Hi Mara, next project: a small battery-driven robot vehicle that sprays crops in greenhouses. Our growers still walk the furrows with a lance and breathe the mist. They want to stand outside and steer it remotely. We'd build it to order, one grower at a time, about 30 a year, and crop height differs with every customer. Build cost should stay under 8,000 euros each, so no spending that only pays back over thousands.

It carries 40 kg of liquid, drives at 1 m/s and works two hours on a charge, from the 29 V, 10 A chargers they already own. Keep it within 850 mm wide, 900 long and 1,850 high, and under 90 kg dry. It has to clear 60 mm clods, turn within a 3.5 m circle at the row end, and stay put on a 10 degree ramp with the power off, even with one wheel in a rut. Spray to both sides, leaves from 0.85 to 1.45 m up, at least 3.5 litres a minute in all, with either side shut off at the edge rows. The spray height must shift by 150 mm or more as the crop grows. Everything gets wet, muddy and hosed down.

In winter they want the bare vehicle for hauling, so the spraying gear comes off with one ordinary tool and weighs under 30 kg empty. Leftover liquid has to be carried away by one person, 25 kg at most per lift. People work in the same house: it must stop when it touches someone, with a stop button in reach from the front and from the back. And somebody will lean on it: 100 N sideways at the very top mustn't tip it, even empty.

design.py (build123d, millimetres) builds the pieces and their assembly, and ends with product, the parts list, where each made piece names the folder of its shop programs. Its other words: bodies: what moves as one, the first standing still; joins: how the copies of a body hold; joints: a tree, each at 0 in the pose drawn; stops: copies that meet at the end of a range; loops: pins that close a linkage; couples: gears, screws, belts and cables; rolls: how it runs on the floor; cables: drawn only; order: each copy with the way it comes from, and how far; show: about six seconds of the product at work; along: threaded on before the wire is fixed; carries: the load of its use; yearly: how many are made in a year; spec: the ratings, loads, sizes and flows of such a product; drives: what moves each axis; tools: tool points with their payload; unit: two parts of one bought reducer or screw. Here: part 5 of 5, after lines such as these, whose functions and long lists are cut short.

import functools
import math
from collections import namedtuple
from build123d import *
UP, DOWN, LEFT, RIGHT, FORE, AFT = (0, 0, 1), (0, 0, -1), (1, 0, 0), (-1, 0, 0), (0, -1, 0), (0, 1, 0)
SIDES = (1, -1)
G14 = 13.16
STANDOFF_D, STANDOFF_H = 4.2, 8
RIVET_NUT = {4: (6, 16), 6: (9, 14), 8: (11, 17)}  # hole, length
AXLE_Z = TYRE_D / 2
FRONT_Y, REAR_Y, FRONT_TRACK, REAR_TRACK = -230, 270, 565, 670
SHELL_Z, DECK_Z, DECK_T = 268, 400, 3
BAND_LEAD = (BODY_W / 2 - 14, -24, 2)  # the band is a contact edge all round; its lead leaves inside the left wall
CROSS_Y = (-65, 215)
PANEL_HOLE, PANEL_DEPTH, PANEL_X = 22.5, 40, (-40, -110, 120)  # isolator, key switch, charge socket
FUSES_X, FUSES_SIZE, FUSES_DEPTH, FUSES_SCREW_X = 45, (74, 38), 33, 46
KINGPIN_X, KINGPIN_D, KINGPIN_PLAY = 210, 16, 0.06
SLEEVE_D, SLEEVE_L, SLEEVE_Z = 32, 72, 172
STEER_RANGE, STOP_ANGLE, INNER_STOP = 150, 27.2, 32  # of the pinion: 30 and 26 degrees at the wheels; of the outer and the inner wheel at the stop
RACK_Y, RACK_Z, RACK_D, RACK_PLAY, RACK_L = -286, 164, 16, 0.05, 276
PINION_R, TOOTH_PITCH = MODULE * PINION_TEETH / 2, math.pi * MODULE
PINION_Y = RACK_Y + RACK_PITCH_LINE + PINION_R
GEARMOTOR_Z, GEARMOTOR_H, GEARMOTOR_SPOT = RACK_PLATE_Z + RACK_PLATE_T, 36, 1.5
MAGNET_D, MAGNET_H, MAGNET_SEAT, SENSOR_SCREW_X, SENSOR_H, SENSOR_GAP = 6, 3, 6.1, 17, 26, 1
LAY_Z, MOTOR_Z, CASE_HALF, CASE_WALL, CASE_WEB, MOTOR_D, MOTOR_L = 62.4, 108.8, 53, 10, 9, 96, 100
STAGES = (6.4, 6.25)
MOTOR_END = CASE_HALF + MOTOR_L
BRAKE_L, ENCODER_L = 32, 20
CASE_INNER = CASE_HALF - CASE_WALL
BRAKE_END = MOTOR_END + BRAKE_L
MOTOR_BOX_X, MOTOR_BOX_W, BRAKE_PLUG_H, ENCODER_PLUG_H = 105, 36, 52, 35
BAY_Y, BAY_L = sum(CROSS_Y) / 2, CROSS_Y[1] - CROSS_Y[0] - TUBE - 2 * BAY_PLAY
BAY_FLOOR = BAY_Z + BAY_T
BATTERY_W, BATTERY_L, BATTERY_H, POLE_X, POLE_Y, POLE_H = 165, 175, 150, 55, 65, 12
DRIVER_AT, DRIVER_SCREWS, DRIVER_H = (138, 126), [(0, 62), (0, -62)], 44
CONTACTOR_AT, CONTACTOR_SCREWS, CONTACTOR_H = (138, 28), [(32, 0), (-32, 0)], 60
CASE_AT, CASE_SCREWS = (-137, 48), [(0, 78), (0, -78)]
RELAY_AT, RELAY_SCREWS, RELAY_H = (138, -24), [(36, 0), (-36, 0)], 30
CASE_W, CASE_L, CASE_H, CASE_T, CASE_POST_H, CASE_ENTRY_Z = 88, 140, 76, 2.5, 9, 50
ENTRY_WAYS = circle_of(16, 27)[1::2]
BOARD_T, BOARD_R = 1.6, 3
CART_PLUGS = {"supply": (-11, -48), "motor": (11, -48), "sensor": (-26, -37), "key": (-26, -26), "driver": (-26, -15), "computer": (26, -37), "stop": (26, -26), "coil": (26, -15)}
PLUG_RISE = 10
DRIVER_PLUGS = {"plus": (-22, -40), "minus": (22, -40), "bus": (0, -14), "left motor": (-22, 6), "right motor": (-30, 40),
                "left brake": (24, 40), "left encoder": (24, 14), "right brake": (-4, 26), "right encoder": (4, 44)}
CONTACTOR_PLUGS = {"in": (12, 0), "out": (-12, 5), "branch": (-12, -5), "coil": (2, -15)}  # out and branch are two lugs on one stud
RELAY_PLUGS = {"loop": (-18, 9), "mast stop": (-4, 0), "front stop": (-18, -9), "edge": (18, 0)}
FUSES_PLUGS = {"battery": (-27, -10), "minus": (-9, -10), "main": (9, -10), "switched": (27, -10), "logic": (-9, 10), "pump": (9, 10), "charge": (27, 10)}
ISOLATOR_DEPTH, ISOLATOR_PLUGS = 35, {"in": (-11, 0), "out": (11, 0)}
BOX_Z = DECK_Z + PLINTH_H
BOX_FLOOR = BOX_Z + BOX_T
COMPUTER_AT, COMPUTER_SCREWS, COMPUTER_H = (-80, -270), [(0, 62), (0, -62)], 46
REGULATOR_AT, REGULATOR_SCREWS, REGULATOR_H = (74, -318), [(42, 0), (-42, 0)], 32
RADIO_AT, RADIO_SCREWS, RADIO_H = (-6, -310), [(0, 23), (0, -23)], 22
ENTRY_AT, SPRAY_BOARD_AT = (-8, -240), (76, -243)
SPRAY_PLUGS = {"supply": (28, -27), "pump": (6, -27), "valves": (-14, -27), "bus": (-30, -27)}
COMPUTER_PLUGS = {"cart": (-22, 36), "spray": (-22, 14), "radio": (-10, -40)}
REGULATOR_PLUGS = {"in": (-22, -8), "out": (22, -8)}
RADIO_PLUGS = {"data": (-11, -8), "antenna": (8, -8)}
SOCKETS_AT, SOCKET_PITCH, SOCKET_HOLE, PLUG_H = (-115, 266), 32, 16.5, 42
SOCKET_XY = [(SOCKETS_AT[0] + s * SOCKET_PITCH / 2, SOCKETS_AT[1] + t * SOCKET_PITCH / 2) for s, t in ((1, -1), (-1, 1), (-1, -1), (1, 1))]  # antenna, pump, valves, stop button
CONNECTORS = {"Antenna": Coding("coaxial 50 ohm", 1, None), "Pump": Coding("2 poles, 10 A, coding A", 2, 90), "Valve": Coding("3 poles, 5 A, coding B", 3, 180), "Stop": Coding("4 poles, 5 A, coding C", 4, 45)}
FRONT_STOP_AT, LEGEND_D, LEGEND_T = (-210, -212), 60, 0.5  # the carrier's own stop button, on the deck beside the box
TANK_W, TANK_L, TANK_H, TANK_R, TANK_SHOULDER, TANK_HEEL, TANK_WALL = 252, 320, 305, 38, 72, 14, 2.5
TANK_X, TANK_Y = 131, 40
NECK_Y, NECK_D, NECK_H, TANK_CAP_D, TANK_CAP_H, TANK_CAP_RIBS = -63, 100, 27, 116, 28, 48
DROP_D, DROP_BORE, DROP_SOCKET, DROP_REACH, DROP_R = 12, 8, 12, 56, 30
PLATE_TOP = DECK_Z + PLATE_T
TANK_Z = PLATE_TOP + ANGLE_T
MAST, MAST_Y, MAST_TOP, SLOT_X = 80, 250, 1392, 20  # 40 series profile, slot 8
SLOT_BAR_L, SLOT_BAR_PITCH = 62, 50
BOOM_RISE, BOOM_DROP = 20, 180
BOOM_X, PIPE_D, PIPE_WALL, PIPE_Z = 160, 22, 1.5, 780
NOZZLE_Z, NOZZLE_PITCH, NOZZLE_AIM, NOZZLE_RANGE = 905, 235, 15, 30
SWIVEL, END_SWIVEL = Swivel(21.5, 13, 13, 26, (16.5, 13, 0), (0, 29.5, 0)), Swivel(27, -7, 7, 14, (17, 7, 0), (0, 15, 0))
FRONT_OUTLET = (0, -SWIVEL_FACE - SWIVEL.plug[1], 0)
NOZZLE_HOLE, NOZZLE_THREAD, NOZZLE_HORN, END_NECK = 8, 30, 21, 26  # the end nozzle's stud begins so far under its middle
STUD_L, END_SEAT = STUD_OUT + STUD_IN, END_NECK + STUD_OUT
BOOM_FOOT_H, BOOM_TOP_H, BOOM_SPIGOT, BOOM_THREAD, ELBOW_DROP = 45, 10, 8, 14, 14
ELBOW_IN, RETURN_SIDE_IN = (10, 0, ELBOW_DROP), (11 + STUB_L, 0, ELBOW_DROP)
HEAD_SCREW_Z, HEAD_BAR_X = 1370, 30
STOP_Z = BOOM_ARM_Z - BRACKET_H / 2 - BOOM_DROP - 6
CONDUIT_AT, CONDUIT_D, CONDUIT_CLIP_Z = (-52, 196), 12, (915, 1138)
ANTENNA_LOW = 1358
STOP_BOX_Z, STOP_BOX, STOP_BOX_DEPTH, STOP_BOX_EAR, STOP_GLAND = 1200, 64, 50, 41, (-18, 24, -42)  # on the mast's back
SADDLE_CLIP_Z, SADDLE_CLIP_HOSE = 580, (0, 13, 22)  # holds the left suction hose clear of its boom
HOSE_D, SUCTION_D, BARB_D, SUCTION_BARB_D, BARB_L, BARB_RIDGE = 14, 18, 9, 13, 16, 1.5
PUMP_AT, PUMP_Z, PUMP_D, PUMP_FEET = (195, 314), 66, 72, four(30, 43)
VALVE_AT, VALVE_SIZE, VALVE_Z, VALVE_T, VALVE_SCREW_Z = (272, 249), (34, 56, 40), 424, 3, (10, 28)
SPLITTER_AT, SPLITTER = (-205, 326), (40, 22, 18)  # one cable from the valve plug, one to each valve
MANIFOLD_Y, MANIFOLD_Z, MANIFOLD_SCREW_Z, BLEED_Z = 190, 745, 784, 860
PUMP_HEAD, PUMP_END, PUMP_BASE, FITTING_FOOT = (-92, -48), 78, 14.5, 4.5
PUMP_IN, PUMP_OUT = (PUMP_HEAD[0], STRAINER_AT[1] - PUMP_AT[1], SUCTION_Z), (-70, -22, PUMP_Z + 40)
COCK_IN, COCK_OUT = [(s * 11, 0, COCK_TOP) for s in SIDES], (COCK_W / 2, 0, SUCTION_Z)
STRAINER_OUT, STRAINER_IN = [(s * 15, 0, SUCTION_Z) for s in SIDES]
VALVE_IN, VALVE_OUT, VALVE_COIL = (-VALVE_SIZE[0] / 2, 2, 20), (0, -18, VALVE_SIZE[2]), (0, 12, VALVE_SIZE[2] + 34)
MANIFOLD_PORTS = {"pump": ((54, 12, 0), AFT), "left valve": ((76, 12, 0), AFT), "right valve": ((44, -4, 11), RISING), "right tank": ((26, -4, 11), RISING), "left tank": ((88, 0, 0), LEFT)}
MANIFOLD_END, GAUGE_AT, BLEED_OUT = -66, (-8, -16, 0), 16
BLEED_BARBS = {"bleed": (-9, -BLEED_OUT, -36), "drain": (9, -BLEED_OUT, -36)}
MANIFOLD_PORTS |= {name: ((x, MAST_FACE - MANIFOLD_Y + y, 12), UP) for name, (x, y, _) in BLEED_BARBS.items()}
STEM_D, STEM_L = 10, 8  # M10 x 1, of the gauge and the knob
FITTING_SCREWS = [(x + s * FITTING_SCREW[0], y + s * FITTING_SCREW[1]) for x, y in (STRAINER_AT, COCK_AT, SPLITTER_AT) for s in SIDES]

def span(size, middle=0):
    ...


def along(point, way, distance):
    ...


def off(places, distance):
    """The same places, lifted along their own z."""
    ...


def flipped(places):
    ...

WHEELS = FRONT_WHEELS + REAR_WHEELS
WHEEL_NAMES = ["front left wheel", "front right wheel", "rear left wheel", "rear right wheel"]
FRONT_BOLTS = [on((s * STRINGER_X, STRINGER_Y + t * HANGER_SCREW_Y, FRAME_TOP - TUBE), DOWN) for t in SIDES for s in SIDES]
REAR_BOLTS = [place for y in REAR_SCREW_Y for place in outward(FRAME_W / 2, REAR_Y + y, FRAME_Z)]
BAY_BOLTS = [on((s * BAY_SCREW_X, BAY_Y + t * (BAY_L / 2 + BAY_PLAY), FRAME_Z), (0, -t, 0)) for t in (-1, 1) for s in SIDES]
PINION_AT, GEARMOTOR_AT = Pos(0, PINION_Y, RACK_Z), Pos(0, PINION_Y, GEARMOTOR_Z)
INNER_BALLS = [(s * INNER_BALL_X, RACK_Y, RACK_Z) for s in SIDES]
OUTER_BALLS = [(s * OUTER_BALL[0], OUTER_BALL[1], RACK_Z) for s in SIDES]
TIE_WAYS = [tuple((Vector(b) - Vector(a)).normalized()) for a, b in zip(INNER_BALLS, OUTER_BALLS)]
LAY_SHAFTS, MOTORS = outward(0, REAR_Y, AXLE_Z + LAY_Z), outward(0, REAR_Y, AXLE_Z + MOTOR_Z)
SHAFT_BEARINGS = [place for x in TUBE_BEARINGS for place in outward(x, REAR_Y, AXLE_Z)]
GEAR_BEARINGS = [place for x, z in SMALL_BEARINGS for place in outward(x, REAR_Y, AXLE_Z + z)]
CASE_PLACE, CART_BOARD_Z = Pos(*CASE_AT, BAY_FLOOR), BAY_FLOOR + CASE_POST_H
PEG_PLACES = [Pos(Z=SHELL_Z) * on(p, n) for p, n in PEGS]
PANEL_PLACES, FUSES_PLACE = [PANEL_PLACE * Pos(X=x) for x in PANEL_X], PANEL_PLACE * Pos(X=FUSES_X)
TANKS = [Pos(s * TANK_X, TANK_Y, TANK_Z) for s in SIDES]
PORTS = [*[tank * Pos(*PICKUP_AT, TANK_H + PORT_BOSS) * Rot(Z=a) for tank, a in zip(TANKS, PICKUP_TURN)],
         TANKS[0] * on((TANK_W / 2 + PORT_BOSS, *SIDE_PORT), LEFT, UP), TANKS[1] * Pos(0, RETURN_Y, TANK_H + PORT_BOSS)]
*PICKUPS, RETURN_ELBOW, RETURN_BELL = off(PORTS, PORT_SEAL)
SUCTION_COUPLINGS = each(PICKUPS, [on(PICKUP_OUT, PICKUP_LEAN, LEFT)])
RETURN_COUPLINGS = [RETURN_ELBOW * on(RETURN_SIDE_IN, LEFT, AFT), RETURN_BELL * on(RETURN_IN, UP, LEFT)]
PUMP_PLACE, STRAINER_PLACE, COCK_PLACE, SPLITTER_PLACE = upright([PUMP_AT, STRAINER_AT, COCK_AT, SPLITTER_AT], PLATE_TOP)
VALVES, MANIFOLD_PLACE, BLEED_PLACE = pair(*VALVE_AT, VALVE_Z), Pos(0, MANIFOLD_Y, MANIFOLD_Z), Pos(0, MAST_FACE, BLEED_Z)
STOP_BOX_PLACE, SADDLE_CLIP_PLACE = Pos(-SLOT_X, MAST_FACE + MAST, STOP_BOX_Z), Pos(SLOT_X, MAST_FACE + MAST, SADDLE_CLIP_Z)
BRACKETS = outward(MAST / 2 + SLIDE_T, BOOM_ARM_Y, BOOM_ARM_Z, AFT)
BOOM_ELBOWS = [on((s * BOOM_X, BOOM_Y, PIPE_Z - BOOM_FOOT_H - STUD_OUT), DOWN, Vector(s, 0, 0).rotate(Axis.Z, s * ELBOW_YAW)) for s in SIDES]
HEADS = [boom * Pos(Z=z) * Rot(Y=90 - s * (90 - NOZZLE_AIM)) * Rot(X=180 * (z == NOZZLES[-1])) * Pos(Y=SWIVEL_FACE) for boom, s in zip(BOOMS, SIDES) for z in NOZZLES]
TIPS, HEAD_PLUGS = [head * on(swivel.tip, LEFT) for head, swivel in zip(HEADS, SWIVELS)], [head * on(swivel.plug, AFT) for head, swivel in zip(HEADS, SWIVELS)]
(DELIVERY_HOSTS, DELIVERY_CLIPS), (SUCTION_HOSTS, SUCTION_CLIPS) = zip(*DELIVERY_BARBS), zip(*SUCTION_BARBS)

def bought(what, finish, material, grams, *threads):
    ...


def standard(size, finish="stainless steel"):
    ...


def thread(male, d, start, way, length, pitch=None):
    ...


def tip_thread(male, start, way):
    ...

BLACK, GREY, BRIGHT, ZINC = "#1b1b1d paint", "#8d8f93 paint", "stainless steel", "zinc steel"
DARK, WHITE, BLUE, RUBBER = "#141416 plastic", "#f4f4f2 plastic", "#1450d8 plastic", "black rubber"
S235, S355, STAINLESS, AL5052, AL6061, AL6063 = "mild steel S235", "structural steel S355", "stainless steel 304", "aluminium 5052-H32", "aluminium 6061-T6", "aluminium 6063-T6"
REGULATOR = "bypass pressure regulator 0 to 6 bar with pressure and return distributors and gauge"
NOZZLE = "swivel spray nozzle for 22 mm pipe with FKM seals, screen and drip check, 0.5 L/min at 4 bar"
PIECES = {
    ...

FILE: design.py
    "Solenoid valve": bought("solenoid valve 24 V 6 W, normally closed, FKM, 9 mm barbs, brass inserts", "#b4b2ac plastic", "PPS-GF40", 230, *[thread(False, 5, (0, t * VALVE_SIZE[1] / 2, z), (0, -t, 0), 10) for t in SIDES for z in VALVE_SCREW_Z]),
    "Pressure regulator": bought(REGULATOR, "chrome", "brass", 520, thread(False, STEM_D, GAUGE_AT, AFT, STEM_L + 1, 1), thread(False, STEM_D, (MANIFOLD_END, 0, 0), LEFT, STEM_L + 4, 1)),
    "Regulator knob": bought(REGULATOR, BLUE, "PP", 12, thread(True, STEM_D, (0, 0, 0), DOWN, STEM_L, 1)),
    "Pressure gauge": bought(REGULATOR, BLACK, "steel", 70, thread(True, STEM_D, (0, 0, 0), DOWN, STEM_L, 1)),
    "Bleed valve": bought("priming valve 2/2, normally closed, sealed push stem, 9 mm inlet and drain barbs, 6 bar", "#2a2a2c plastic", "PP", 50),
    "Nozzle body": bought(NOZZLE, DARK, "PP", 20, thread(True, NOZZLE_THREAD, (0, -NOZZLE_HORN, 0), AFT, NOZZLE_HORN + 0.5 - PIPE_D / 2, 1.5)),
    "Nozzle cap": bought("ball clamp nut M30 x 1.5 for the spray nozzle", DARK, "PP", 30, thread(False, NOZZLE_THREAD, (0, -PIPE_D / 2, 0), FORE, NOZZLE_HORN + 1 - PIPE_D / 2, 1.5), tip_thread(False, FRONT_OUTLET, FORE)),
    "End nozzle body": bought(NOZZLE, DARK, "PP", 50, thread(True, G14, (0, 0, -END_NECK), DOWN, STUD_L)),
    **{name: bought(NOZZLE, DARK, "PP", grams, tip_thread(False, swivel.tip, LEFT), tip_thread(False, swivel.plug, AFT)) for name, swivel, grams in (("Nozzle head", SWIVEL, 30), ("End nozzle head", END_SWIVEL, 22))},
    "Nozzle tip": bought(NOZZLE, "brass", "brass", 2, tip_thread(True, (0, 0, 0), UP)),
    "Nozzle plug": bought("blanking plug M8 x 0.75", "brass", "brass", 2, tip_thread(True, (0, 0, 0), UP)),

    **{f"Rivet nut M{d}": bought(f"rivet nut M{d}, flush head", ZINC, "steel", grams, thread(False, d, (0, 0, 0), DOWN, RIVET_NUT[d][1])) for d, grams in ((6, 3), (8, 6))},
    "Mast nut": bought("T-slot nut M6 for slot 8", ZINC, "steel", 13, thread(False, 6, (0, 0, 2), DOWN, 8.5)),
    "Bracket nut": bought("double T-slot nut 2 x M6 for slot 8, steel with acetal sliding faces", ZINC, "steel", 43, *[thread(False, 6, (x, 0, 2), DOWN, 8.5) for x in span(SLOT_BAR_PITCH)]),
    "Bar nut": bought("T-slot nut M5 for slot 6", ZINC, "steel", 4, thread(False, 5, (0, 0, 1.2), DOWN, 5.4)),
    "End plug": bought("end cap for 25 x 25 profile", "#c9ccd0 plastic", "PA6", 2),
    "Cap washer": bought("nylon cup washer 3.2 x 14 x 5.3", WHITE, "PA6", 0.7),
    **{name: standard(size) for name, size in {
        "Hanger screw": "ISO4762 M8x20", "Kingpin screw": "ISO4762 M8x20", "Washer M12": "ISO7089 M12", "Locknut M12": "ISO7040 M12", "Housing screw": "ISO4762 M5x45", "Gearmotor screw": "ISO4762 M4x40",
        "Sensor screw": "ISO4762 M3x8", "Jam nut": "ISO4035 M8", "Rod end screw": "ISO4762 M8x35", "Rod end nut": "ISO7040 M8", "Saddle screw": "ISO4762 M8x40", "Foot screw": "ISO4762 M8x16",
        "Bay screw": "ISO7380 M6x16", "Clinch nut M4": "CLINCH M4", "Clinch nut M6": "CLINCH M6", "Unit screw": "ISO4762 M4x8", "Strap screw": "ISO4762 M6x10", "Battery post": "STANDOFF M4x10",
        "Case screw": "ISO4762 M4x12", "Board screw": "ISO4762 M3x6", "Cap screw": "TAPPING 2.9x9.5", "Deck screw": "ISO10642 M4x12", "Clip screw": "ISO10642 M4x16",
        "Box screw": "ISO4762 M6x35", "Standoff": "STANDOFF M3x8", "Deck bolt": "ISO7380 M8x16", "Front module screw": "ISO4762 M8x25", "Rear module screw": "ISO4762 M8x25", "Tray screw": "ISO10642 M5x10",
        "Pump screw": "ISO4762 M5x20", "Fitting screw": "ISO4762 M5x10", "Valve foot screw": "ISO7380 M5x8", "Valve screw": "ISO7380 M5x10",
        "Mast screw": "ISO10642 M8x25", "Gusset screw": "ISO4762 M6x10", "Long slot screw": "ISO7380 M6x14", "Slot screw": "ISO7380 M6x12", "Stop washer": "ISO7089 M6",
        "Mast cap screw": "ISO7380 M8x16", "Head screw": "ISO7380 M6x16", "Crossbar screw": "ISO7380 M5x12", "Bracket screw": "ISO4762 M6x18", "Arm screw": "ISO10642 M6x20", "Socket screw": "ISO4762 M5x12",
        "Clamp foot screw": "ISO4762 M5x20", "Clamp screw": "ISO4762 M5x25"}.items()},
    "Wheel screw": standard("ISO4762 M8x16", "blackened steel"),
    "Corner rivet": standard("RIVET 5x6", "aluminium"),
    "Box rivet": standard("RIVET 3x4", "aluminium"),
    "Thumb screw": bought("knurled shoulder screw M4 x 3", "blackened steel", STAINLESS, 9, thread(True, 4, (0, 0, 0), DOWN, 6)),
    "Lid screw": bought("shoulder screw DIN 923 M4 x 3", "blackened steel", STAINLESS, 2, thread(True, 4, (0, 0, 0), DOWN, 6)),
    "Lid nut": bought("closed-end rivet nut M4, flush head", "aluminium", "aluminium", 1, thread(False, 4, (0, 0, 0), DOWN, 14)),
}


def n(name, *numbers):
    """Copies by number."""
    return [f"{name}-{k}" for k in numbers or (1,)]


def upto(name, last, first=1):
    return n(name, *range(first, last + 1))


def nth(k, *names):
    return [f"{name}-{k}" for name in names]


def batch(name, k, size):
    """The k-th lot of that size."""
    return upto(name, k * size, (k - 1) * size + 1)


# ================================================================ bodies and joints

HAND = {1: "left", 2: "right"}
NOZZLE_NAMES = [f"{HAND[k]} nozzle {j}" for k in HAND for j in (1, 2, 3, 4)]
NOZZLE_BODIES, NOZZLE_HEADS = ([copy for k in HAND for copy in batch(f"Nozzle {part}", k, 3) + n(f"End nozzle {part}", k)] for part in ("body", "head"))


def wheel_unit(k):
    return nth(k, "Tyre", "Inner tube", "Rim") + n("Bead ring", k, k + 4)


BODIES = {
    "frame": n("Side rail"),
    "pinion": nth(1, "Pinion", "Gearmotor output", "Upper bearing inner", "Lower bearing inner", "Magnet holder", "Sensor magnet"),
    "rack": n("Rack") + n("Joint socket", 1, 2),
    **{f"{HAND[k]} tie rod": nth(k, "Tie rod", "Jam nut", "Rod end") for k in HAND},
    **{f"{HAND[k]} knuckle": nth(k, "Knuckle", "Stub axle", "Steering arm", "Thrust washer", "Rod end ball", "Rod end screw", "Rod end nut", "Hub spacer", "Kingpin washer", "Kingpin screw", "Washer M12", "Locknut M12") + n("Wheel bearing inner", k, k + 2) for k in HAND},
    **{WHEEL_NAMES[k - 1]: wheel_unit(k) + batch("Wheel screw", k, 4) + n("Front hub", k) + n("Wheel bearing outer", k, k + 2) for k in HAND},
    **{WHEEL_NAMES[k + 1]: wheel_unit(k + 2) + batch("Wheel screw", k + 2, 4) + nth(k, "Half shaft", "Axle gear", "Rear hub", "Hub key", "Hub washer") + n("Locknut M12", k + 2) + n("Shaft bearing inner", k, k + 2) for k in HAND},
    **{f"{HAND[k]} lay shaft": n("Lay shaft", k) + n("Gear bearing inner", k, k + 2) for k in HAND},
    **{f"{HAND[k]} drive rotor": n("Drive rotor", k) + n("Gear bearing inner", k + 4, k + 6) for k in HAND},
    **{f"{HAND[k]} boom": nth(k, "Arm bracket", "Slide pad", "Boom arm", "Arm screw", "Socket screw", "Bar nut", "Pipe clamp", "Clamp cap", "Boom pipe", "Boom foot", "Boom top", "Boom elbow", "Hose clip", "End nozzle body")
       + batch("Bracket nut", k, 2) + batch("Bracket screw", k, 4) + batch("Clamp foot screw", k, 2) + batch("Clamp screw", k, 2) + batch("Bar nut", k + 1, 2) + n("End plug", k + 2) + n("Boom nut", k, k + 2)
       + batch("Nozzle body", k, 3) + batch("Nozzle cap", k, 3) + upto("Nozzle plug", 8 + 3 * k, 6 + 3 * k) for k in HAND},
    **{name: [NOZZLE_HEADS[k - 1], *nth(k, "Nozzle tip", "Nozzle plug")] for k, name in enumerate(NOZZLE_NAMES, 1)},
}


def hinge(name, parent, at, axis, reach=None, moves=None, **more):
    return {"name": name, "type": "hinge", "on": parent, "moves": moves or name, "at": list(at), "axis": list(axis)} | ({"range": [-reach, reach]} if reach else {}) | more


RACK_RATIO = math.radians(PINION_R)
JOINTS = [
    hinge("steer", "frame", PINION_AT.position, UP, STEER_RANGE, "pinion"),
    {"name": "rack", "type": "slide", "on": "frame", "moves": "rack", "at": [0, RACK_Y, RACK_Z], "axis": LEFT, "range": [-STEER_RANGE * RACK_RATIO, STEER_RANGE * RACK_RATIO]},
    *[hinge(f"{HAND[k]} tie rod", "rack", INNER_BALLS[k - 1], UP, 16) for k in HAND],
    # The kingpins' range is that of the metal stops; the controller ends it at 30 degrees.
    *[hinge(f"{HAND[k]} kingpin", "frame", (s * KINGPIN_X, FRONT_Y, SLEEVE_Z), UP, None, f"{HAND[k]} knuckle", range=sorted((-s * STOP_ANGLE, s * INNER_STOP))) for k, s in zip(HAND, SIDES)],
    *[hinge(name, parent, wheel.position, LEFT) for name, parent, wheel in zip(WHEEL_NAMES, ("left knuckle", "right knuckle", "frame", "frame"), WHEELS)],
    *[hinge(f"{HAND[k]} {name}", "frame", (s * CASE_INNER, REAR_Y, AXLE_Z + z), LEFT) for k, s in zip(HAND, SIDES) for name, z in (("lay shaft", LAY_Z), ("drive rotor", MOTOR_Z))],
    *[{"name": f"{HAND[k]} boom", "type": "slide", "on": "frame", "moves": f"{HAND[k]} boom", "at": list(BRACKETS[k - 1].position), "axis": UP, "range": [-BOOM_DROP, BOOM_RISE], "holds_by": [f"Bracket nut-{2 * k}", "Mast-1"]} for k in HAND],
    *[hinge(name, f"{name.split()[0]} boom", head.position, (0, 1 if "left" in name else -1, 0), NOZZLE_RANGE, holds_by=rubbing) for name, head, *rubbing in zip(NOZZLE_NAMES, HEADS, NOZZLE_HEADS, NOZZLE_BODIES)],
]


def join(how, hosts, guests):
    """Each guest to its host; a single host takes them all."""
    return [[guest, host, how] for guest, host in zip(guests, hosts * len(guests))]


RAILS, STRINGERS, CROSSES = n("Side rail", 1, 2), n("Stringer", 1, 2), n("Cross member", 1, 2)
JOINS = [
    # MIG fillet welds
    *[j for rail in RAILS for j in join("weld", [rail], n("End member", 1, 2) + CROSSES)],
    *join("weld", n("End member"), STRINGERS), *join("weld", CROSSES[:1], STRINGERS),
    *join("weld", n("Side rail", 1, 1, 1, 2, 2, 2) + n("End member", 2, 2, 1, 1), upto("Deck tab", 10)),
    *join("weld", n("End member", 2), n("Switch stay", 1, 2)), *join("weld", n("Service panel"), n("Switch stay", 1, 2)),
    *join("weld", n("Front beam"), nth(1, "Left hanger", "Right hanger", "Rack plate") + n("Kingpin sleeve", 1, 2) + n("Rack gusset", 1, 2)),
    *join("weld", n("Rack plate"), n("Rack gusset", 1, 2)),
    # TIG welds
    *join("weld", n("Knuckle", 1, 2), n("Stub axle", 1, 2) + n("Steering arm", 1, 2)),
    *join("weld", n("Boom pipe", 1, 2), n("Boom foot", 1, 2) + n("Boom top", 1, 2)),
    *join("weld", n("Box"), n("Box end", 1, 2)), *join("weld", n("Box lid"), n("Lid end", 1, 2)),
    *join("crimp", STRINGERS * 2 + RAILS * 3 + STRINGERS + n("Cross member", 2, 2, 1, 1) + n("End member", 1, 1), upto("Rivet nut M8", 18)),
    *join("crimp", n("Cross member", 1, 1, 2, 2) + n("End member", 1, 1) + STRINGERS, upto("Rivet nut M6", 8)),
    *join("press", n("Kingpin sleeve", 1, 2), upto("Kingpin bush", 4)),
    *join("press", n("Rack housing"), n("Rack bush", 1, 2) + n("Rack wiper", 1, 2) + nth(1, "Upper bearing outer", "Lower bearing outer", "Well plug")),
    *join("press", n("Pinion"), nth(1, "Upper bearing inner", "Lower bearing inner")),
    *join("glue", n("Magnet holder"), nth(1, "Pinion", "Sensor magnet")),
    *join("press", n("Front hub", 1, 2), upto("Wheel bearing outer", 4)),
    # Self-clinching: the sheet flows into a groove under each head, which is left undrawn
    *join("press", n("Battery tray"), upto("Clinch nut M4", 8) + n("Clinch nut M6", 1, 2) + upto("Battery post", 4)),
    *join("press", n("Box"), upto("Clinch nut M4", 14, 9) + upto("Standoff", 4)),
    *join("crimp", n("Box"), upto("Lid nut", 4)),
    *join("press", nth(1, "Controller case", "Deck", "Box"), upto("Cable entry", 3)),
    *join("press", n("Hatch"), n("Finger grommet", 1, 2)), *join("snap", n("Box end", 1, 2), n("Box vent", 1, 2)),
    *join("press", n("Crossbar", 1, 1) + n("Boom arm", 1, 2), upto("End plug", 4)),
    *join("press", n("Return elbow"), n("Drop tube")),
    *join("clamp", n("Axle case"), n("Axle saddle", 1, 2) + n("Saddle cap", 1, 2)),
    *join("clamp", n("Boom pipe", 1, 2), n("Pipe clamp", 1, 2) + n("Clamp cap", 1, 2)),
    *join("clamp", n("Boom pipe", 1, 1, 1, 2, 2, 2), upto("Nozzle body", 6)),
    *join("clamp", DELIVERY_HOSTS, upto("Hose clip", len(DELIVERY_HOSTS))), *join("clamp", SUCTION_HOSTS, upto("Suction clip", len(SUCTION_HOSTS))),
    # MS polymer; each cap is also screwed from inside
    *join("glue", n("Shell"), n("Contact edge") + upto("Corner cap", 4)),
    # Self-adhesive
    *join("glue", n("Battery strap", 1, 1) + nth(1, "Box lid", "Mast cap"), n("Battery pad", 1, 2) + nth(1, "Lid gasket", "Antenna")),
    # Each strap is drawn tight and held by its cam buckle
    *join("tie", nth(1, "Left tank", "Right tank") + n("Short angle", 1, 2), n("Tank strap", 1, 2, 1, 2)),
]


# ================================================================ order of assembly


def put(names, way=None, travel=40):
    return {"put": names} | ({"from": list(way), "travel": travel} if way else {})


def led(names, *moves):
    """Along several straight moves, given from its place outward."""
    return {"put": names, "path": [list(move) for move in moves]}


def singly(names, way, travel=40):
    return [put([name], way, travel) for name in names]


def sideways(names, travel=40, inward=False):
    """Copies that alternate left and right, each lot from its own side."""
    return [put(names[k::2], (-s if inward else s, 0, 0), travel) for k, s in enumerate(SIDES)]


def group(name, steps, way, travel):
    return [{"group": name, "steps": steps}, put([f"@{name}"], way, travel)]


def normal(place):
    return tuple(Plane(place).z_dir)


def radially(name, places, travel, first=1):
    return [put(n(name, k), normal(place), travel) for k, place in enumerate(places, first)]


def slide_in(names, z):
    """Slot nuts, down the mast from its top."""
    return put(names, UP, MAST_TOP + 20 - z)


def knuckle_steps(k, s):
    return [*group(f"{HAND[k]} knuckle", [put(n("Knuckle", k)), put(n("Stub axle", k), (s, 0, 0)), put(n("Steering arm", k), FORE), put(n("Thrust washer", k), UP, 110)], DOWN, 110),
            put(n("Kingpin washer", k), UP), put(n("Kingpin screw", k), UP)]


def tie_rod_steps(k, s):
    steps = [put(nth(k, "Joint socket", "Tie rod")), put(n("Jam nut", k), TIE_WAYS[k - 1]), put(nth(k, "Rod end", "Rod end ball"), TIE_WAYS[k - 1])]
    return [{"group": f"{HAND[k]} tie rod", "steps": steps}, led([f"@{HAND[k]} tie rod"], (s * 13, 0, 0), (0, -60, 0)), put(n("Rod end screw", k), UP), put(n("Rod end nut", k), DOWN)]


def hub_steps(k, s):
    out, back, bearing = (s, 0, 0), (-s, 0, 0), ("Wheel bearing outer", "Wheel bearing inner")
    return [*group(f"{HAND[k]} hub", [put(n("Front hub", k)), put(nth(k, *bearing), back), put(n("Hub spacer", k), out, 60), put(nth(k + 2, *bearing), out)], out, 90),
            put(n("Washer M12", k), out), put(n("Locknut M12", k), out),
            put(n("Hub key", k), UP, 15), put(n("Rear hub", k), out, 90), put(n("Hub washer", k), out), put(n("Locknut M12", k + 2), out),
            *[step for j in (k, k + 2) for step in (put(wheel_unit(j), out, 100), put(batch("Wheel screw", j, 4), out, 60))]]


def boom_steps(k, s):
    out, caps, last = (s, 0, 0), batch("Nozzle cap", k, 3), 4 * k
    units = [[NOZZLE_BODIES[j - 1], NOZZLE_HEADS[j - 1], *n("Nozzle tip", j)] for j in range(last - 3, last + 1)]
    elbow = group(f"{HAND[k]} elbow", [put(n("Boom elbow", k)), put(n("Boom nut", k), UP)], DOWN, 40)
    nozzles = [*[put(unit, AFT) for unit in units[:-1]], *group(f"{HAND[k]} end nozzle", [put(units[-1]), put(n("Boom nut", k + 2), DOWN)], UP, 40), put(caps, FORE),
               put(upto("Nozzle plug", last - 1, last - 3), AFT), put(n("Nozzle plug", last) + upto("Nozzle plug", 8 + 3 * k, 6 + 3 * k), FORE)]
    bar = [put(n("Boom arm", k)), put(n("Bar nut", k), (-s, 0, 0)), *singly(batch("Bar nut", k + 1, 2)[::-s], out, 80), put(n("End plug", k + 2), out)]
    arm = [put(n("Arm bracket", k)), *group(f"{HAND[k]} arm bar", bar, out, 40), put(n("Arm screw", k), (-s, 0, 0)), put(n("Socket screw", k), FORE)]
    pipe = [put(n("Boom pipe", k)), put(n("Boom foot", k), DOWN), put(n("Boom top", k), UP), *elbow, *nozzles]
    return [put(batch("Bracket nut", k, 2), UP, 140), put(n("Slide pad", k), out),
            *group(f"{HAND[k]} arm", arm, out, 40), put(batch("Bracket screw", k, 4), out), put(n("Pipe clamp", k), AFT), put(batch("Clamp foot screw", k, 2), AFT),
            *group(f"{HAND[k]} boom", pipe, AFT, 120), put(n("Clamp cap", k), AFT), put(batch("Clamp screw", k, 2), AFT, 50)]


def tank_steps(k, fitting):
    """The back nuts and the drop tube go in through the neck."""
    steps, neck = [put(n(f"{HAND[k].title()} tank"))], (TANKS[k - 1] * Pos(0, NECK_Y)).position
    for j, name in ((k + 2, n(fitting)), (k, n("Pickup", k))):
        way = Vector(normal(PORTS[j - 1]))
        across = neck - PORTS[j - 1].position + way * 30
        steps += [led(n("Port nut", j), way * -30, (across.X, across.Y, 0), (0, 0, 200)), put(n("Port gasket", j), way), put(name, way, TANK_H + 20)]
    if fitting == "Return elbow":
        across = neck - RETURN_ELBOW.position + Vector(DROP_REACH / 2 + 20, 0, 0)
        steps.insert(4, led(n("Drop tube"), (-20, 0, 0), (across.X, across.Y, 0), (0, 0, TANK_H + 20)))
    return [{"group": f"{HAND[k]} tank", "steps": [*steps, put(nth(k, "Tank cap", "Cap seal"), UP)]},
            led([f"@{HAND[k]} tank"], (0, 0, 38), (0, -50, 0), (0, 0, 320)), {"put": n("Tank strap", k), "in_place": "tied"}]


# Screws in tapped holes and the axial joints take threadlocker; pipe threads take sealant.
FRAME_STEPS = [
    put(RAILS[:1]), put(n("End member", 1, 2) + CROSSES, RIGHT), put(RAILS[1:], RIGHT), put(STRINGERS, UP),
    put(upto("Deck tab", 10), UP), put(n("Switch stay", 1, 2), AFT), put(n("Service panel"), AFT),
    *radially("Rivet nut M8", FRONT_BOLTS + REAR_BOLTS, 25), put(upto("Rivet nut M8", 18, 11) + upto("Rivet nut M6", 8, 5), UP), *radially("Rivet nut M6", BAY_BOLTS, 25),
]
RACK_STEPS = [
    put(n("Rack housing")), *sideways(n("Rack bush", 1, 2)), put(nth(1, "Lower bearing outer", "Lower bearing inner"), UP, 50), put(n("Rack"), LEFT, 240),
    put(n("Pinion"), UP, 50), put(nth(1, "Upper bearing outer", "Upper bearing inner"), UP, 60), put(n("Magnet holder"), UP), put(n("Sensor magnet"), UP),
    *sideways(n("Rack wiper", 1, 2), 50), put(n("Well plug"), DOWN), put(n("Grease nipple"), AFT),
]
FRONT_AXLE_STEPS = [
    put(n("Front beam")), *sideways(nth(1, "Left hanger", "Right hanger"), 70), *sideways(n("Kingpin sleeve", 1, 2)), put(n("Rack plate"), DOWN), put(n("Rack gusset", 1, 2), FORE),
    put(n("Kingpin bush", 1, 2), UP), put(n("Kingpin bush", 3, 4), DOWN), *knuckle_steps(1, 1), *knuckle_steps(2, -1),
    *group("steering rack", RACK_STEPS, DOWN, 70), put(upto("Housing screw", 4), DOWN, 60),
    put(nth(1, "Steering gearmotor", "Gearmotor output"), UP, 60), put(upto("Gearmotor screw", 4), UP, 60), put(n("Steering sensor"), UP), put(n("Sensor screw", 1, 2), UP),
    *tie_rod_steps(1, 1), *tie_rod_steps(2, -1),
]
TRANSAXLE_PARTS = (n("Axle case") + [copy for k in HAND for copy in nth(k, "Half shaft", "Shaft seal", "Axle gear", "Lay shaft", "Drive stator", "Drive rotor", "Drive brake", "Drive encoder")]
                   + [copy for race in ("outer", "inner") for copy in upto(f"Shaft bearing {race}", len(SHAFT_BEARINGS)) + upto(f"Gear bearing {race}", len(GEAR_BEARINGS))])
REAR_AXLE_STEPS = [
    put(TRANSAXLE_PARTS), put(n("Axle saddle", 1, 2), UP), put(n("Saddle cap", 1, 2), DOWN), put(upto("Saddle screw", 4), DOWN, 80),
    put(nth(1, "Left rear hanger", "Right rear hanger"), UP, 80), put(upto("Foot screw", 4), UP, 250),
]
CONTROLLER_STEPS = [put(n("Controller case")), put(n("Cable entry"), AFT), put(n("Cart board"), UP, 80), put(upto("Board screw", 4), UP, 80)]
PANEL_STEPS = [
    put(n("Battery isolator"), FORE), put(nth(1, "Key switch", "Charge socket", "Fuse block"), AFT, 60),
    put(n("Panel nut"), AFT), put(n("Panel nut", 2, 3), FORE, 50), put(n("Unit screw", 15, 16), AFT),
]
SHELL_STEPS = [
    put(n("Shell")), {"put": n("Contact edge"), "in_place": "wound"},
    *radially("Corner cap", PEG_PLACES, 40), *radially("Cap washer", flipped(PEG_PLACES), 20), *radially("Cap screw", flipped(PEG_PLACES), 20),
]
BOX_STEPS = [
    put(n("Box")), *sideways(n("Box end", 1, 2)), put(upto("Clinch nut M4", 14, 9) + upto("Standoff", 4), DOWN), put(n("Lid nut", 1, 2), FORE), put(n("Lid nut", 3, 4), AFT),
    put(upto("Tie mount", 4), UP, 180), put(n("Box rivet", 1, 2) + n("Box vent"), LEFT), put(n("Box rivet", 3, 4) + n("Box vent", 2), RIGHT),
]
SPRAYER_STEPS = [
    put(n("Mast plate")), put(n("Long angle", 2), UP), put(n("Short angle", 1, 2) + n("Bearer"), UP), put(upto("Tray screw", 14, 8), UP, 50),
    put(n("Front foot"), DOWN), put(n("Long angle"), UP), put(upto("Tray screw", 7), UP, 50),
    put(upto("Corner plate", 4), UP, 60),
    put(n("Corner rivet", 1, 3, 6, 8), FORE), put(n("Corner rivet", 5, 7, 10, 12), LEFT), put(n("Corner rivet", 9, 11, 14, 16), AFT), put(n("Corner rivet", 2, 4, 13, 15), RIGHT),
    put(n("Mast"), UP), put(upto("Mast screw", 4), DOWN),
    slide_in(upto("Mast nut", 4), PLATE_TOP), *sideways(n("Mast gusset", 1, 2)), put(upto("Gusset screw", 4), UP), *sideways(upto("Long slot screw", 4)),
    put(n("Pump"), UP, 130), put(upto("Pump screw", 4), UP),
    # Strainer, cock and bleed valve are pushed on to their short hoses, which carry their clips, before they are screwed down.
    *[led(n(name), (-BARB_L, 0, 0), (0, 0, 40)) for name in ("Strainer", "Suction cock")], put(n("Valve splitter"), UP), put(upto("Fitting screw", len(FITTING_SCREWS)), UP),
    put(n("Valve bracket", 1, 2), UP), put(upto("Valve foot screw", 4), UP), put(n("Solenoid valve", 1, 2), UP, 60), put(upto("Valve screw", 4), FORE, 12),
    slide_in(n("Mast nut", 5, 6), MANIFOLD_SCREW_Z), put(nth(1, "Pressure regulator", "Regulator knob", "Pressure gauge"), FORE), put(n("Long slot screw", 5, 6), FORE),
    slide_in(n("Mast nut", 7, 8), BLEED_Z), led(n("Bleed valve"), (0, 0, BARB_L), (0, -40, 0)), put(n("Slot screw", 1, 2), FORE),
    slide_in(n("Mast nut", 9, 10), CONDUIT_CLIP_Z[0]), put(n("Conduit clip", 1, 2), FORE), put(n("Slot screw", 3, 4), FORE),
    slide_in(n("Mast nut", 11, 12), STOP_Z), *sideways(n("Stop washer", 1, 2)), *sideways(n("Slot screw", 5, 6)),
    slide_in(upto("Mast nut", 16, 15), SADDLE_CLIP_Z), slide_in(n("Mast nut", 17), STOP_BOX_Z), put(nth(1, "Saddle clip", "Stop box"), AFT),
    put(n("Slot screw", 7) + n("Long slot screw", 7, 8), AFT, 70), put(n("Stop button"), AFT, 60),
    *boom_steps(1, 1), *boom_steps(2, -1),
    slide_in(n("Mast nut", 13, 14), HEAD_SCREW_Z), put(n("Mast cap"), UP), put(n("Mast cap screw", 1, 2), UP), put(n("Antenna"), RIGHT),
    *group("handle", [put(n("Crossbar")), *sideways(n("Bar nut", 7, 8), 130), *sideways(n("End plug", 1, 2)), put(n("Head plate"), FORE), put(n("Crossbar screw", 1, 2), FORE)], FORE, 60),
    put(n("Head screw", 1, 2), FORE),
]

ORDER = [
    *FRAME_STEPS, *PANEL_STEPS,
    *group("front axle", FRONT_AXLE_STEPS, DOWN, 60), put(upto("Hanger screw", 4), DOWN),
    *group("rear axle", REAR_AXLE_STEPS, DOWN, 60), *sideways(upto("Hanger screw", 10, 5)),
    *hub_steps(1, 1), *hub_steps(2, -1),
    *group("battery tray", [put(n("Battery tray")), put(upto("Clinch nut M4", 8) + n("Clinch nut M6", 1, 2) + upto("Battery post", 4), DOWN)], DOWN, 200), *radially("Bay screw", BAY_BOLTS, 25),
    put(nth(1, "Traction driver", "Contactor", "Safety relay"), UP, 210), *group("controller", CONTROLLER_STEPS, UP, 210), put(upto("Unit screw", 8), UP, 90),
    put(n("Controller lid"), UP, 140), put(upto("Case screw", 4), UP, 140),
    put(n("Battery"), UP, 210), *group("battery strap", [put(n("Battery strap")), put(n("Battery pad", 1, 2), DOWN, 170)], UP, 210), put(n("Strap screw", 1, 2), UP, 210),
    *group("shell", SHELL_STEPS, UP, 150),
    *group("deck", [put(n("Deck")), put([f"{name} socket-1" for name in CONNECTORS] + n("Cable entry", 2) + n("Stop legend"), UP), put(n("Stop button", 2), UP, 60),
                    put(upto("Socket nut", 4) + n("Panel nut", 4), DOWN, 50)], UP, 60),
    put(upto("Deck screw", 8) + n("Deck bolt", 3, 4), UP), put(n("Deck clip", 1, 2), UP), put(n("Clip screw", 1, 2), UP),
    put(n("Plinth"), UP), *group("box", BOX_STEPS, UP, 40), put(upto("Box screw", 4), UP, 200), put(n("Cable entry", 3), UP, 180),
    put(nth(1, "Computer", "Voltage regulator", "Radio", "Spray board"), UP, 180), put(upto("Unit screw", 14, 9) + upto("Board screw", 8, 5), UP, 180),
    *group("lid", [put(n("Box lid")), *sideways(n("Lid end", 1, 2)), put(n("Lid gasket"), DOWN)], UP, 40), put(n("Lid screw", 1, 2), FORE), put(n("Thumb screw", 1, 2), AFT),
    put(n("Hatch"), UP), put(n("Finger grommet", 1, 2) + n("Deck bolt", 1, 2), UP),
    *group("sprayer", SPRAYER_STEPS, UP, 60), put(n("Front module screw", 1, 2) + n("Rear module screw", 1, 2), UP, 250), led([f"{name} plug-1" for name in CONNECTORS], (0, 0, 120), (0, 200, 0)),
    *tank_steps(1, "Return elbow"), *tank_steps(2, "Return bell"), *radially("Suction coupling", SUCTION_COUPLINGS, 18), *radially("Return coupling", RETURN_COUPLINGS, 18),
    *radially("Hose clip", DELIVERY_CLIPS, 18), *radially("Suction clip", SUCTION_CLIPS, 18),
]


# ================================================================ cables and hoses


def run(d, finish, corners, ends_on="frame", bend=5):
    """A cable along straight legs between the corners, each bend as wide as the legs allow, up to bend x d."""
    points = [Vector(c) for c in corners]
    legs = [b - a for a, b in zip(points, points[1:])]
    ways = [leg.normalized() for leg in legs]
    turns = [0, *[math.tan(math.radians(a.get_angle(b)) / 2) for a, b in zip(ways, ways[1:])], 0]
    through = [(points[0], ways[0])]
    for k in range(1, len(legs)):
        r = min(bend * d, *[(legs[j].length - 1) / (turns[j] + turns[j + 1]) for j in (k - 1, k)])
        a, b, reach = ways[k - 1], ways[k], r * turns[k]
        crown = points[k] + (b - a).normalized() * (math.hypot(r, reach) - r)
        through += [(points[k] - a * reach, a), (crown, (a + b).normalized()), (points[k] + b * reach, b)]
    through.append((points[-1], ways[-1]))
    kept = [through[0], *[now for now, before in zip(through[1:-1], through) if min((now[0] - before[0]).length, (now[0] - points[-1]).length) > 3], through[-1]]
    return {"d": d, "finish": finish, "through": [[ends_on if k == len(kept) - 1 else "frame", [round(v, 1) for v in p], [round(v, 3) for v in way]] for k, (p, way) in enumerate(kept)]}


def riser(point, z):
    """From a plug straight up or down to that height."""
    x, y, start = point
    return [(x, y, start), (x, y, z)]


def arch(a, b, z):
    return riser(a, z) + riser(b, z)[::-1]


def plugs(at, floor, high, places):
    return {name: (at[0] + x, at[1] + y, floor + high) for name, (x, y) in places.items()}


def tip(place, at, way, lead):
    """The end of a barb, and the point where its hose may begin to bend."""
    return [tuple((place * Pos(along(at, way, BARB_L + k))).position) for k in (0, lead)]


DRIVER = plugs(DRIVER_AT, BAY_FLOOR, DRIVER_H + PLUG_RISE, DRIVER_PLUGS)
CONTACTOR = plugs(CONTACTOR_AT, BAY_FLOOR, CONTACTOR_H + PLUG_RISE, CONTACTOR_PLUGS)
RELAY = plugs(RELAY_AT, BAY_FLOOR, RELAY_H + PLUG_RISE, RELAY_PLUGS)
FUSES, ISOLATOR = ({name: tuple((place * Pos(x, y, -depth - PLUG_RISE)).position) for name, (x, y) in places.items()}
                   for place, depth, places in ((FUSES_PLACE, FUSES_DEPTH, FUSES_PLUGS), (PANEL_PLACES[0], ISOLATOR_DEPTH, ISOLATOR_PLUGS)))
KEY_SWITCH, CHARGE_SOCKET = [place.position for place in off(PANEL_PLACES[1:], -PANEL_DEPTH)]
COMPUTER = plugs(COMPUTER_AT, BOX_FLOOR, COMPUTER_H + PLUG_RISE, COMPUTER_PLUGS)
CONVERTER = plugs(REGULATOR_AT, BOX_FLOOR, REGULATOR_H + PLUG_RISE, REGULATOR_PLUGS)
RADIO = plugs(RADIO_AT, BOX_FLOOR, RADIO_H + PLUG_RISE, RADIO_PLUGS)
CART = plugs(CASE_AT, CART_BOARD_Z, BOARD_T, CART_PLUGS)
SPRAY = plugs(SPRAY_BOARD_AT, BOX_Z + STANDOFF_H, BOARD_T, SPRAY_PLUGS)
MINUS_POLE, PLUS_POLE = [Vector(POLE_X, BAY_Y + t * POLE_Y, BAY_FLOOR + BATTERY_H + POLE_H / 2) for t in (-1, 1)]
MOTOR_LEADS = [(s * MOTOR_BOX_X, REAR_Y - MOTOR_BOX_W / 2, AXLE_Z + MOTOR_Z + MOTOR_D / 2 + 10) for s in SIDES]
BRAKE_LEADS, ENCODER_LEADS = ([(motor * Pos(high, 0, x)).position for motor in MOTORS] for high, x in ((BRAKE_PLUG_H, MOTOR_END + BRAKE_L / 2), (ENCODER_PLUG_H, BRAKE_END + ENCODER_L / 2)))
EDGE_LEAD, FRONT_STOP_LEAD = along(BAND_LEAD, UP, SHELL_Z), (*FRONT_STOP_AT, DECK_Z + LEGEND_T - PANEL_DEPTH)
COILS = [(valve * Pos(VALVE_COIL)).position for valve in VALVES]
ANTENNA_PLUG, PUMP_PLUG, VALVE_PLUG, STOP_PLUG = [(x, y, DECK_Z + PLUG_H) for x, y in SOCKET_XY]
SADDLE_CLIP = (SADDLE_CLIP_PLACE * Pos(SADDLE_CLIP_HOSE)).position
STOP_LEAD = [(STOP_BOX_PLACE * Pos(x, STOP_GLAND[1], z)).position for x, z in ((-6, -8), (STOP_GLAND[0], -24), (STOP_GLAND[0], -60))]  # from the contact block down through the gland
RED, CLEAR_HOSE = "#b01818 plastic", "#e4e4ec plastic"


def to_cart(name, way, z):
    """From the height z down behind the controller's case, in through one way of its entry, and on to the board."""
    x, y, level = CASE_AT[0] + ENTRY_WAYS[way][0], CASE_AT[1] + CASE_L / 2, BAY_FLOOR + CASE_ENTRY_Z - ENTRY_WAYS[way][1]
    back = y + 44 + ENTRY_WAYS[way][1]
    return [(x, back, z), (x, back, level), (x, y - 18, level), *riser(CART[name], level)[::-1]]


def through_deck(way, low, high):
    x, y = ENTRY_AT[0] + ENTRY_WAYS[way][0], ENTRY_AT[1] + ENTRY_WAYS[way][1]
    return [(x, y, low), (x, y, high)]


def under_socket(k, z):
    return riser((*SOCKET_XY[k], DECK_Z - 20), z)


def to_socket(k, way, plug, high, low, lane):
    """From a plug in the box down through the deck, and aft past the battery to a deck socket."""
    below, above = through_deck(way, low, high)
    return [*riser(plug, high), above, below, (below[0], -185, low), (lane, -100, low), (lane, CROSS_Y[1], low), *under_socket(k, low)[::-1]]


def forward(point, y):
    """From the back of the service panel straight ahead to that place."""
    x, start, z = point
    return [(x, start, z), (x, y, z)]


def from_pole(pole, way, lead):
    return [along(pole, way, 9 + k) for k in (0, lead)]


def port(name, lead):
    return tip(MANIFOLD_PLACE, *MANIFOLD_PORTS[name], lead)


def split(way, lead):
    """Where a lead leaves the valve splitter, and the point where it may begin to bend."""
    face = (SPLITTER_PLACE * Pos(way[0] * SPLITTER[0] / 2, way[1] * SPLITTER[1] / 2, SPLITTER[2] - 6)).position
    return [face, along(face, way, lead)]


def coupled(place, lead):
    return tip(place, (0, 0, 0), UP, lead)


# Supply rails
#   Battery, 25.6 V, 20 Ah: 6 mm2 through the isolator to the 40 A main fuse, and on to the contactor. Minus: 6 mm2 each to the traction driver and to the fuse block's bar.
#   Logic, 25.6 V, 3 A fuse on the block's battery bus: cart board; through the key switch it feeds the board's 5 V converter (1 A) and the computer (0.5 A).
#   Switched, 25.6 V, 40 A, behind the contactor: 6 mm2 to the traction driver, and 6 mm2 back to the block's second bus, for the steering bridge (5 A fuse) and the voltage regulator (10 A fuse).
#     The controller switches on the cart board's pre-charge, 22 ohm and 9 W, until this rail has risen, closes the contactor, and switches the pre-charge off.
#   Pump rail, 24 V regulated, 8 A: spray board.
#   Charge, 29 V, 15 A fuse on the battery bus: 2 x 2.5 mm2 from the socket in the service panel.
# Loads and inputs
#   Two drive motors, each 10.5 A rated, 18.5 A peak: one channel of the traction driver, 2 x 2.5 mm2. Their brakes, 0.4 A each, and encoders: that channel's own output and input.
#   Steering gearmotor, 1.8 A rated, 3.5 A peak: the cart board's bridge. Steering sensor: its analogue input.
#   Safety relay, 0.08 A from the logic rail. Its inputs: the front stop button and the mast's, four cores each, the latter through a deck socket, and the contact edge, two cores.
#     Its first contact feeds the contactor's coil (0.17 A) and the pre-charge: open, it cuts traction, steering and pump, drops both brakes and shuts the valves.
#     Its second passes the controller's permit to the traction driver and the steering bridge, and the controller reads it back; so the drives stop, and the fault is seen, if the contactor has stuck.
#     With the sprayer off, the stop socket takes the plug of a loose boxed button for the rear of the deck; without it the relay stays open.
#   Pump, 5 A, and the two valves, 0.25 A each: the spray board's three switches, through the deck sockets, one cable to each plug. The pump's current tells when the tanks are empty.
#   RS-485 joins computer, cart board, traction driver and spray board. The radio hangs on the computer; its antenna is on the mast, and with the sprayer off a second one on the loose button's plate takes its socket.
#   Each board reads its shunt through an amplifier, 0.4 V an ampere, and no two of its plugs are of the same series and pin count.
# Under the deck the cables are bundled and tied every 150 mm, and that of the mast's stop button is clipped in its slot; they are drawn singly and without ties
CABLES = [
    run(7, RED, [*from_pole(PLUS_POLE, AFT, 28), (-10, 215, 340), (-51, 255, 340), *forward(ISOLATOR["in"], 290)[::-1]]),
    run(7, RED, [*forward(ISOLATOR["out"], 292), *forward(FUSES["battery"], 292)[::-1]]),
    run(7, RED, [*forward(FUSES["main"], 285), (88, 200, 340), (88, 80, 340), *riser(CONTACTOR["in"], 340)[::-1]]),
    run(7, RED, arch(CONTACTOR["out"], DRIVER["plus"], 305)),
    run(7, RED, [*riser(CONTACTOR["branch"], 351), (97, 60, 351), (97, 200, 351), (72, 262, 340), *forward(FUSES["switched"], 298)[::-1]]),
    run(7, RUBBER, [*from_pole(MINUS_POLE, LEFT, 96), *riser(DRIVER["minus"], 358)[::-1]]),
    run(7, RUBBER, [*from_pole(MINUS_POLE, AFT, 20), (36, 90, 360), (36, 245, 360), *forward(FUSES["minus"], 295)[::-1]]),
    run(7, RUBBER, [*forward(MOTOR_LEADS[0], 215), *riser(DRIVER["left motor"], 297)[::-1]]),
    run(7, RUBBER, [*forward(MOTOR_LEADS[1], 225), (-90, 186, 279), (60, 186, 279), *riser(DRIVER["right motor"], 279)[::-1]]),
    run(5, RUBBER, [*riser(BRAKE_LEADS[0], 312), (194, 225, 312), (194, 185, 312), *riser(DRIVER["left brake"], 312)[::-1]]),
    run(5, RUBBER, [*riser(ENCODER_LEADS[0], 300), (195, 165, 300), *riser(DRIVER["left encoder"], 300)[::-1]]),
    run(5, RUBBER, [*riser(BRAKE_LEADS[1], 308), (-150, 240, 308), (-90, 232, 308), (-60, 178, 308), (60, 178, 308), *riser(DRIVER["right brake"], 308)[::-1]]),
    run(5, RUBBER, [*riser(ENCODER_LEADS[1], 315), (-170, 232, 315), (-96, 224, 315), (-70, 190, 315), (60, 190, 315), *riser(DRIVER["right encoder"], 315)[::-1]]),
    run(5, RUBBER, [*riser(DRIVER["bus"], 322), (100, 172, 322), (-60, 172, 322), *to_cart("driver", 2, 322)]),
    run(6, RUBBER, [*forward(FUSES["logic"], 250), (-60, 205, 329), (-100, 160, 329), *to_cart("supply", 5, 329)]),
    run(5, RUBBER, [*riser((74, PINION_Y - 1, GEARMOTOR_Z + 46), 304), (-118, -80, 304), *to_cart("motor", 6, 304)]),
    run(4, RUBBER, [*riser((0, PINION_Y, GEARMOTOR_Z + GEARMOTOR_H + SENSOR_H), 296), (-112, -60, 296), *to_cart("sensor", 4, 296)]),
    run(5, RUBBER, [*riser(COMPUTER["cart"], 520), *through_deck(4, 320, 520)[::-1], (-104, -60, 312), *to_cart("computer", 7, 312)]),
    run(4, RUBBER, [*forward(KEY_SWITCH, 280), (-115, 200, 336), *to_cart("key", 3, 336)]),
    run(5, RUBBER, [*riser(RELAY["loop"], 278), (70, -22, 278), (20, -22, 300), (-88, -22, 300), (-88, 160, 300), *to_cart("stop", 0, 300)]),
    run(5, RUBBER, [*under_socket(3, 338), (-89, 256, 338), (-89, -22, 343), *riser(RELAY["mast stop"], 343)[::-1]]),
    run(5, RUBBER, [*riser(FRONT_STOP_LEAD, 335), (FRONT_STOP_AT[0], -66, 335), (85, -66, 335), *riser(RELAY["front stop"], 335)[::-1]]),
    run(4, RUBBER, [EDGE_LEAD, *riser(RELAY["edge"], EDGE_LEAD[2])[::-1]]),
    run(4, RUBBER, [*riser(CONTACTOR["coil"], 292), (120, -30, 292), (-92, -30, 292), (-92, 168, 292), *to_cart("coil", 1, 292)]),
    run(7, RUBBER, [*forward(CHARGE_SOCKET, 298), *forward(FUSES["charge"], 298)[::-1]]),
    run(6, RUBBER, [*forward(FUSES["pump"], 250), (92, 190, 292), (92, 20, 304), (90, -50, 325), *through_deck(7, 325, 515), *riser(CONVERTER["in"], 515)[::-1]]),
    run(6, RUBBER, arch(CONVERTER["out"], SPRAY["supply"], 495)),
    run(4, RUBBER, arch(COMPUTER["spray"], SPRAY["bus"], 535)),
    run(4, RUBBER, arch(COMPUTER["radio"], RADIO["data"], 502)),
    run(4, RUBBER, to_socket(0, 5, RADIO["antenna"], 490, 346, -100)),
    run(6, RUBBER, to_socket(1, 2, SPRAY["pump"], 500, 353, -108)),
    run(5, RUBBER, to_socket(2, 1, SPRAY["valves"], 480, 361, -116)),
    run(6, RUBBER, [(PUMP_AT[0] + PUMP_HEAD[0] - 14, 305, 480), (-100, 305, 480), *riser(PUMP_PLUG, 480)[::-1]]),
    run(5, RUBBER, [*split(FORE, 40), (-175, 262, 470), *riser(VALVE_PLUG, 470)[::-1]]),
    run(4, RUBBER, [*riser(COILS[0], 514), (279, 300, 514), (279, 360, 433), (-120, 360, 433), *split(LEFT, 30)[::-1]]),
    run(4, RUBBER, [*riser(COILS[1], 514), (-238, 250, 514), (-238, 290, 470), (-255, 326, 445), *split(RIGHT, 30)[::-1]]),
    run(5, RUBBER, [*STOP_LEAD, (-SLOT_X, 302, 1110), (-SLOT_X, 283, 1070), (-SLOT_X, 283, 600), (-SLOT_X, 310, 565), (-70, 300, 525), *riser(STOP_PLUG, 500)[::-1]]),
    run(CONDUIT_D, RUBBER, [*riser((*CONDUIT_AT, ANTENNA_LOW), 840), (-52, 228, 780), (-52, 228, 620), *riser(ANTENNA_PLUG, 520)[::-1]]),
]
# The left suction hose goes down outboard of its boom, the right one inboard, both clear of the booms' travel and of the jets.
HOSES = [
    run(SUCTION_D, CLEAR_HOSE, [*coupled(SUCTION_COUPLINGS[0], 60), (226, 222, 750), (226, 224, 602), (125, 226, 602), along(SADDLE_CLIP, LEFT, 45), along(SADDLE_CLIP, RIGHT, 62), *tip(COCK_PLACE, COCK_IN[0], UP, 60)[::-1]]),
    run(SUCTION_D, CLEAR_HOSE, [*coupled(SUCTION_COUPLINGS[1], 72), (-92, 204, 774), (-82, 262, 740), *tip(COCK_PLACE, COCK_IN[1], UP, 130)[::-1]]),
    run(SUCTION_D, CLEAR_HOSE, [tip(COCK_PLACE, COCK_OUT, LEFT, 0)[0], tip(STRAINER_PLACE, STRAINER_IN, RIGHT, 0)[0]]),
    run(SUCTION_D, CLEAR_HOSE, [tip(STRAINER_PLACE, STRAINER_OUT, LEFT, 0)[0], tip(PUMP_PLACE, PUMP_IN, RIGHT, 0)[0]]),
    run(HOSE_D, RUBBER, [*tip(PUMP_PLACE, PUMP_OUT, UP, 55), *port("pump", 66)[::-1]]),
    run(HOSE_D, RUBBER, [*port("left valve", 54), *tip(VALVES[0], VALVE_IN, RIGHT, 163)[::-1]]),
    run(HOSE_D, RUBBER, [*port("right valve", 60), (-110, 194, 826), (-136, 206, 770), (-122, 218, 680), (-122, 218, 444), *tip(VALVES[1], VALVE_IN, RIGHT, 50)[::-1]]),
    run(HOSE_D, RUBBER, [*port("right tank", 42), *coupled(RETURN_COUPLINGS[1], 45)[::-1]]),
    *[run(HOSE_D, RUBBER, [port(name, 0)[0], tip(BLEED_PLACE, at, DOWN, 0)[0]]) for name, at in BLEED_BARBS.items()],
    run(HOSE_D, RUBBER, [*port("left tank", 45), *coupled(RETURN_COUPLINGS[0], 80)[::-1]], bend=8),
    # Each boom's hose, about 360 long, loops aft and comes to its elbow from behind; its least radius over the boom's travel is 50
    *[run(HOSE_D, RUBBER, [*tip(VALVES[k], VALVE_OUT, UP, 40), (s * 280, 360, 630), *tip(BOOM_ELBOWS[k], ELBOW_IN, LEFT, 70)[::-1]], f"{HAND[k + 1]} boom", 8) for k, s in enumerate(SIDES)],
]

product = {
    "name": "Greenhouse spraying robot",
    "yearly": 30,
    "pieces": PIECES,
    "bodies": BODIES,
    "joins": JOINS,
    "joints": JOINTS,
    "stops": [stop for k in HAND for stop in (
        {"joint": f"{HAND[k]} boom", "at": BOOM_RISE, "between": [f"Arm bracket-{k}", "Mast cap-1"]},
        {"joint": f"{HAND[k]} boom", "at": -BOOM_DROP, "between": [f"Arm bracket-{k}", f"Stop washer-{k}"]})],
    "loops": [{"between": [f"{HAND[k]} tie rod", f"{HAND[k]} knuckle"], "at": OUTER_BALLS[k - 1], "axis": UP} for k in HAND],
    "couples": [
        {"follows": "rack", "drive": "steer", "ratio": RACK_RATIO, "between": ["Rack-1", "Pinion-1"]},
        *[{"follows": f"{HAND[k]} lay shaft", "drive": f"rear {HAND[k]} wheel", "ratio": -STAGES[0], "between": nth(k, "Lay shaft", "Axle gear"), "unit": True} for k in HAND],
        *[{"follows": f"{HAND[k]} drive rotor", "drive": f"{HAND[k]} lay shaft", "ratio": -STAGES[1], "between": nth(k, "Drive rotor", "Lay shaft"), "unit": True} for k in HAND],
    ],
    "drives": [
        # 0.637 N m x 40 x 0.9. In a bend the controller sets the two speeds by the steering sensor.
        *[{"joint": f"rear {HAND[k]} wheel", "by": nth(k, "Drive stator", "Drive rotor"), "rated": 22.9, "peak": 40, "speed": 450, "brake": True} for k in HAND],
        {"joint": "steer", "by": ["Steering gearmotor-1", "Gearmotor output-1"], "rated": 4.5, "peak": 9, "speed": 160, "brake": False},
    ],
    "rolls": {"along": FORE, "wheels": [[name, f"Tyre-{k}"] for k, name in enumerate(WHEEL_NAMES, 1)], "driven_by": "rear left wheel"},
    "tools": [{"on": "Bearer-1", "at": [0, TANK_Y, TANK_Z + TANK_H / 2], "payload_kg": 40}],
    "carries": [{"on": ["Left tank-1", "Right tank-1"], "newtons": 400}],
    "cables": CABLES + HOSES,
    "order": ORDER,
    "show": [
        {"move": {"left boom": -150, "right boom": -150, **{name: -25 for name in NOZZLE_NAMES}}, "seconds": 1},  # set by hand, at rest
        {"move": {"rear left wheel": 200, "rear right wheel": 200}, "seconds": 1.5},
        {"move": {"steer": 135}, "seconds": 1},
        {"move": {"steer": -135}, "seconds": 1.9},
        {"move": {"steer": 0}, "seconds": 1},
        {"move": {"rear left wheel": 0, "rear right wheel": 0}, "seconds": 1.2},
    ],
    "spec": {
        "grams": 72000,
        "volts": 25.6,
        "watts": 220,
        "run_hours": 2,
        "work": [{"drive": "steer", "by": "motor", "out": "left kingpin", "travel": 55, "newtons": 10000, "rated": 4500}],
        "flows": [{"of": "water", "bar": 5, "in": list((BOOM_ELBOWS[k] * Pos(BARB_L + 8, 0, ELBOW_DROP)).position), "out": list((TIPS[4 * k + 2] * Pos(Z=2)).position), "bore": 3} for k in (0, 1)],
    },
}
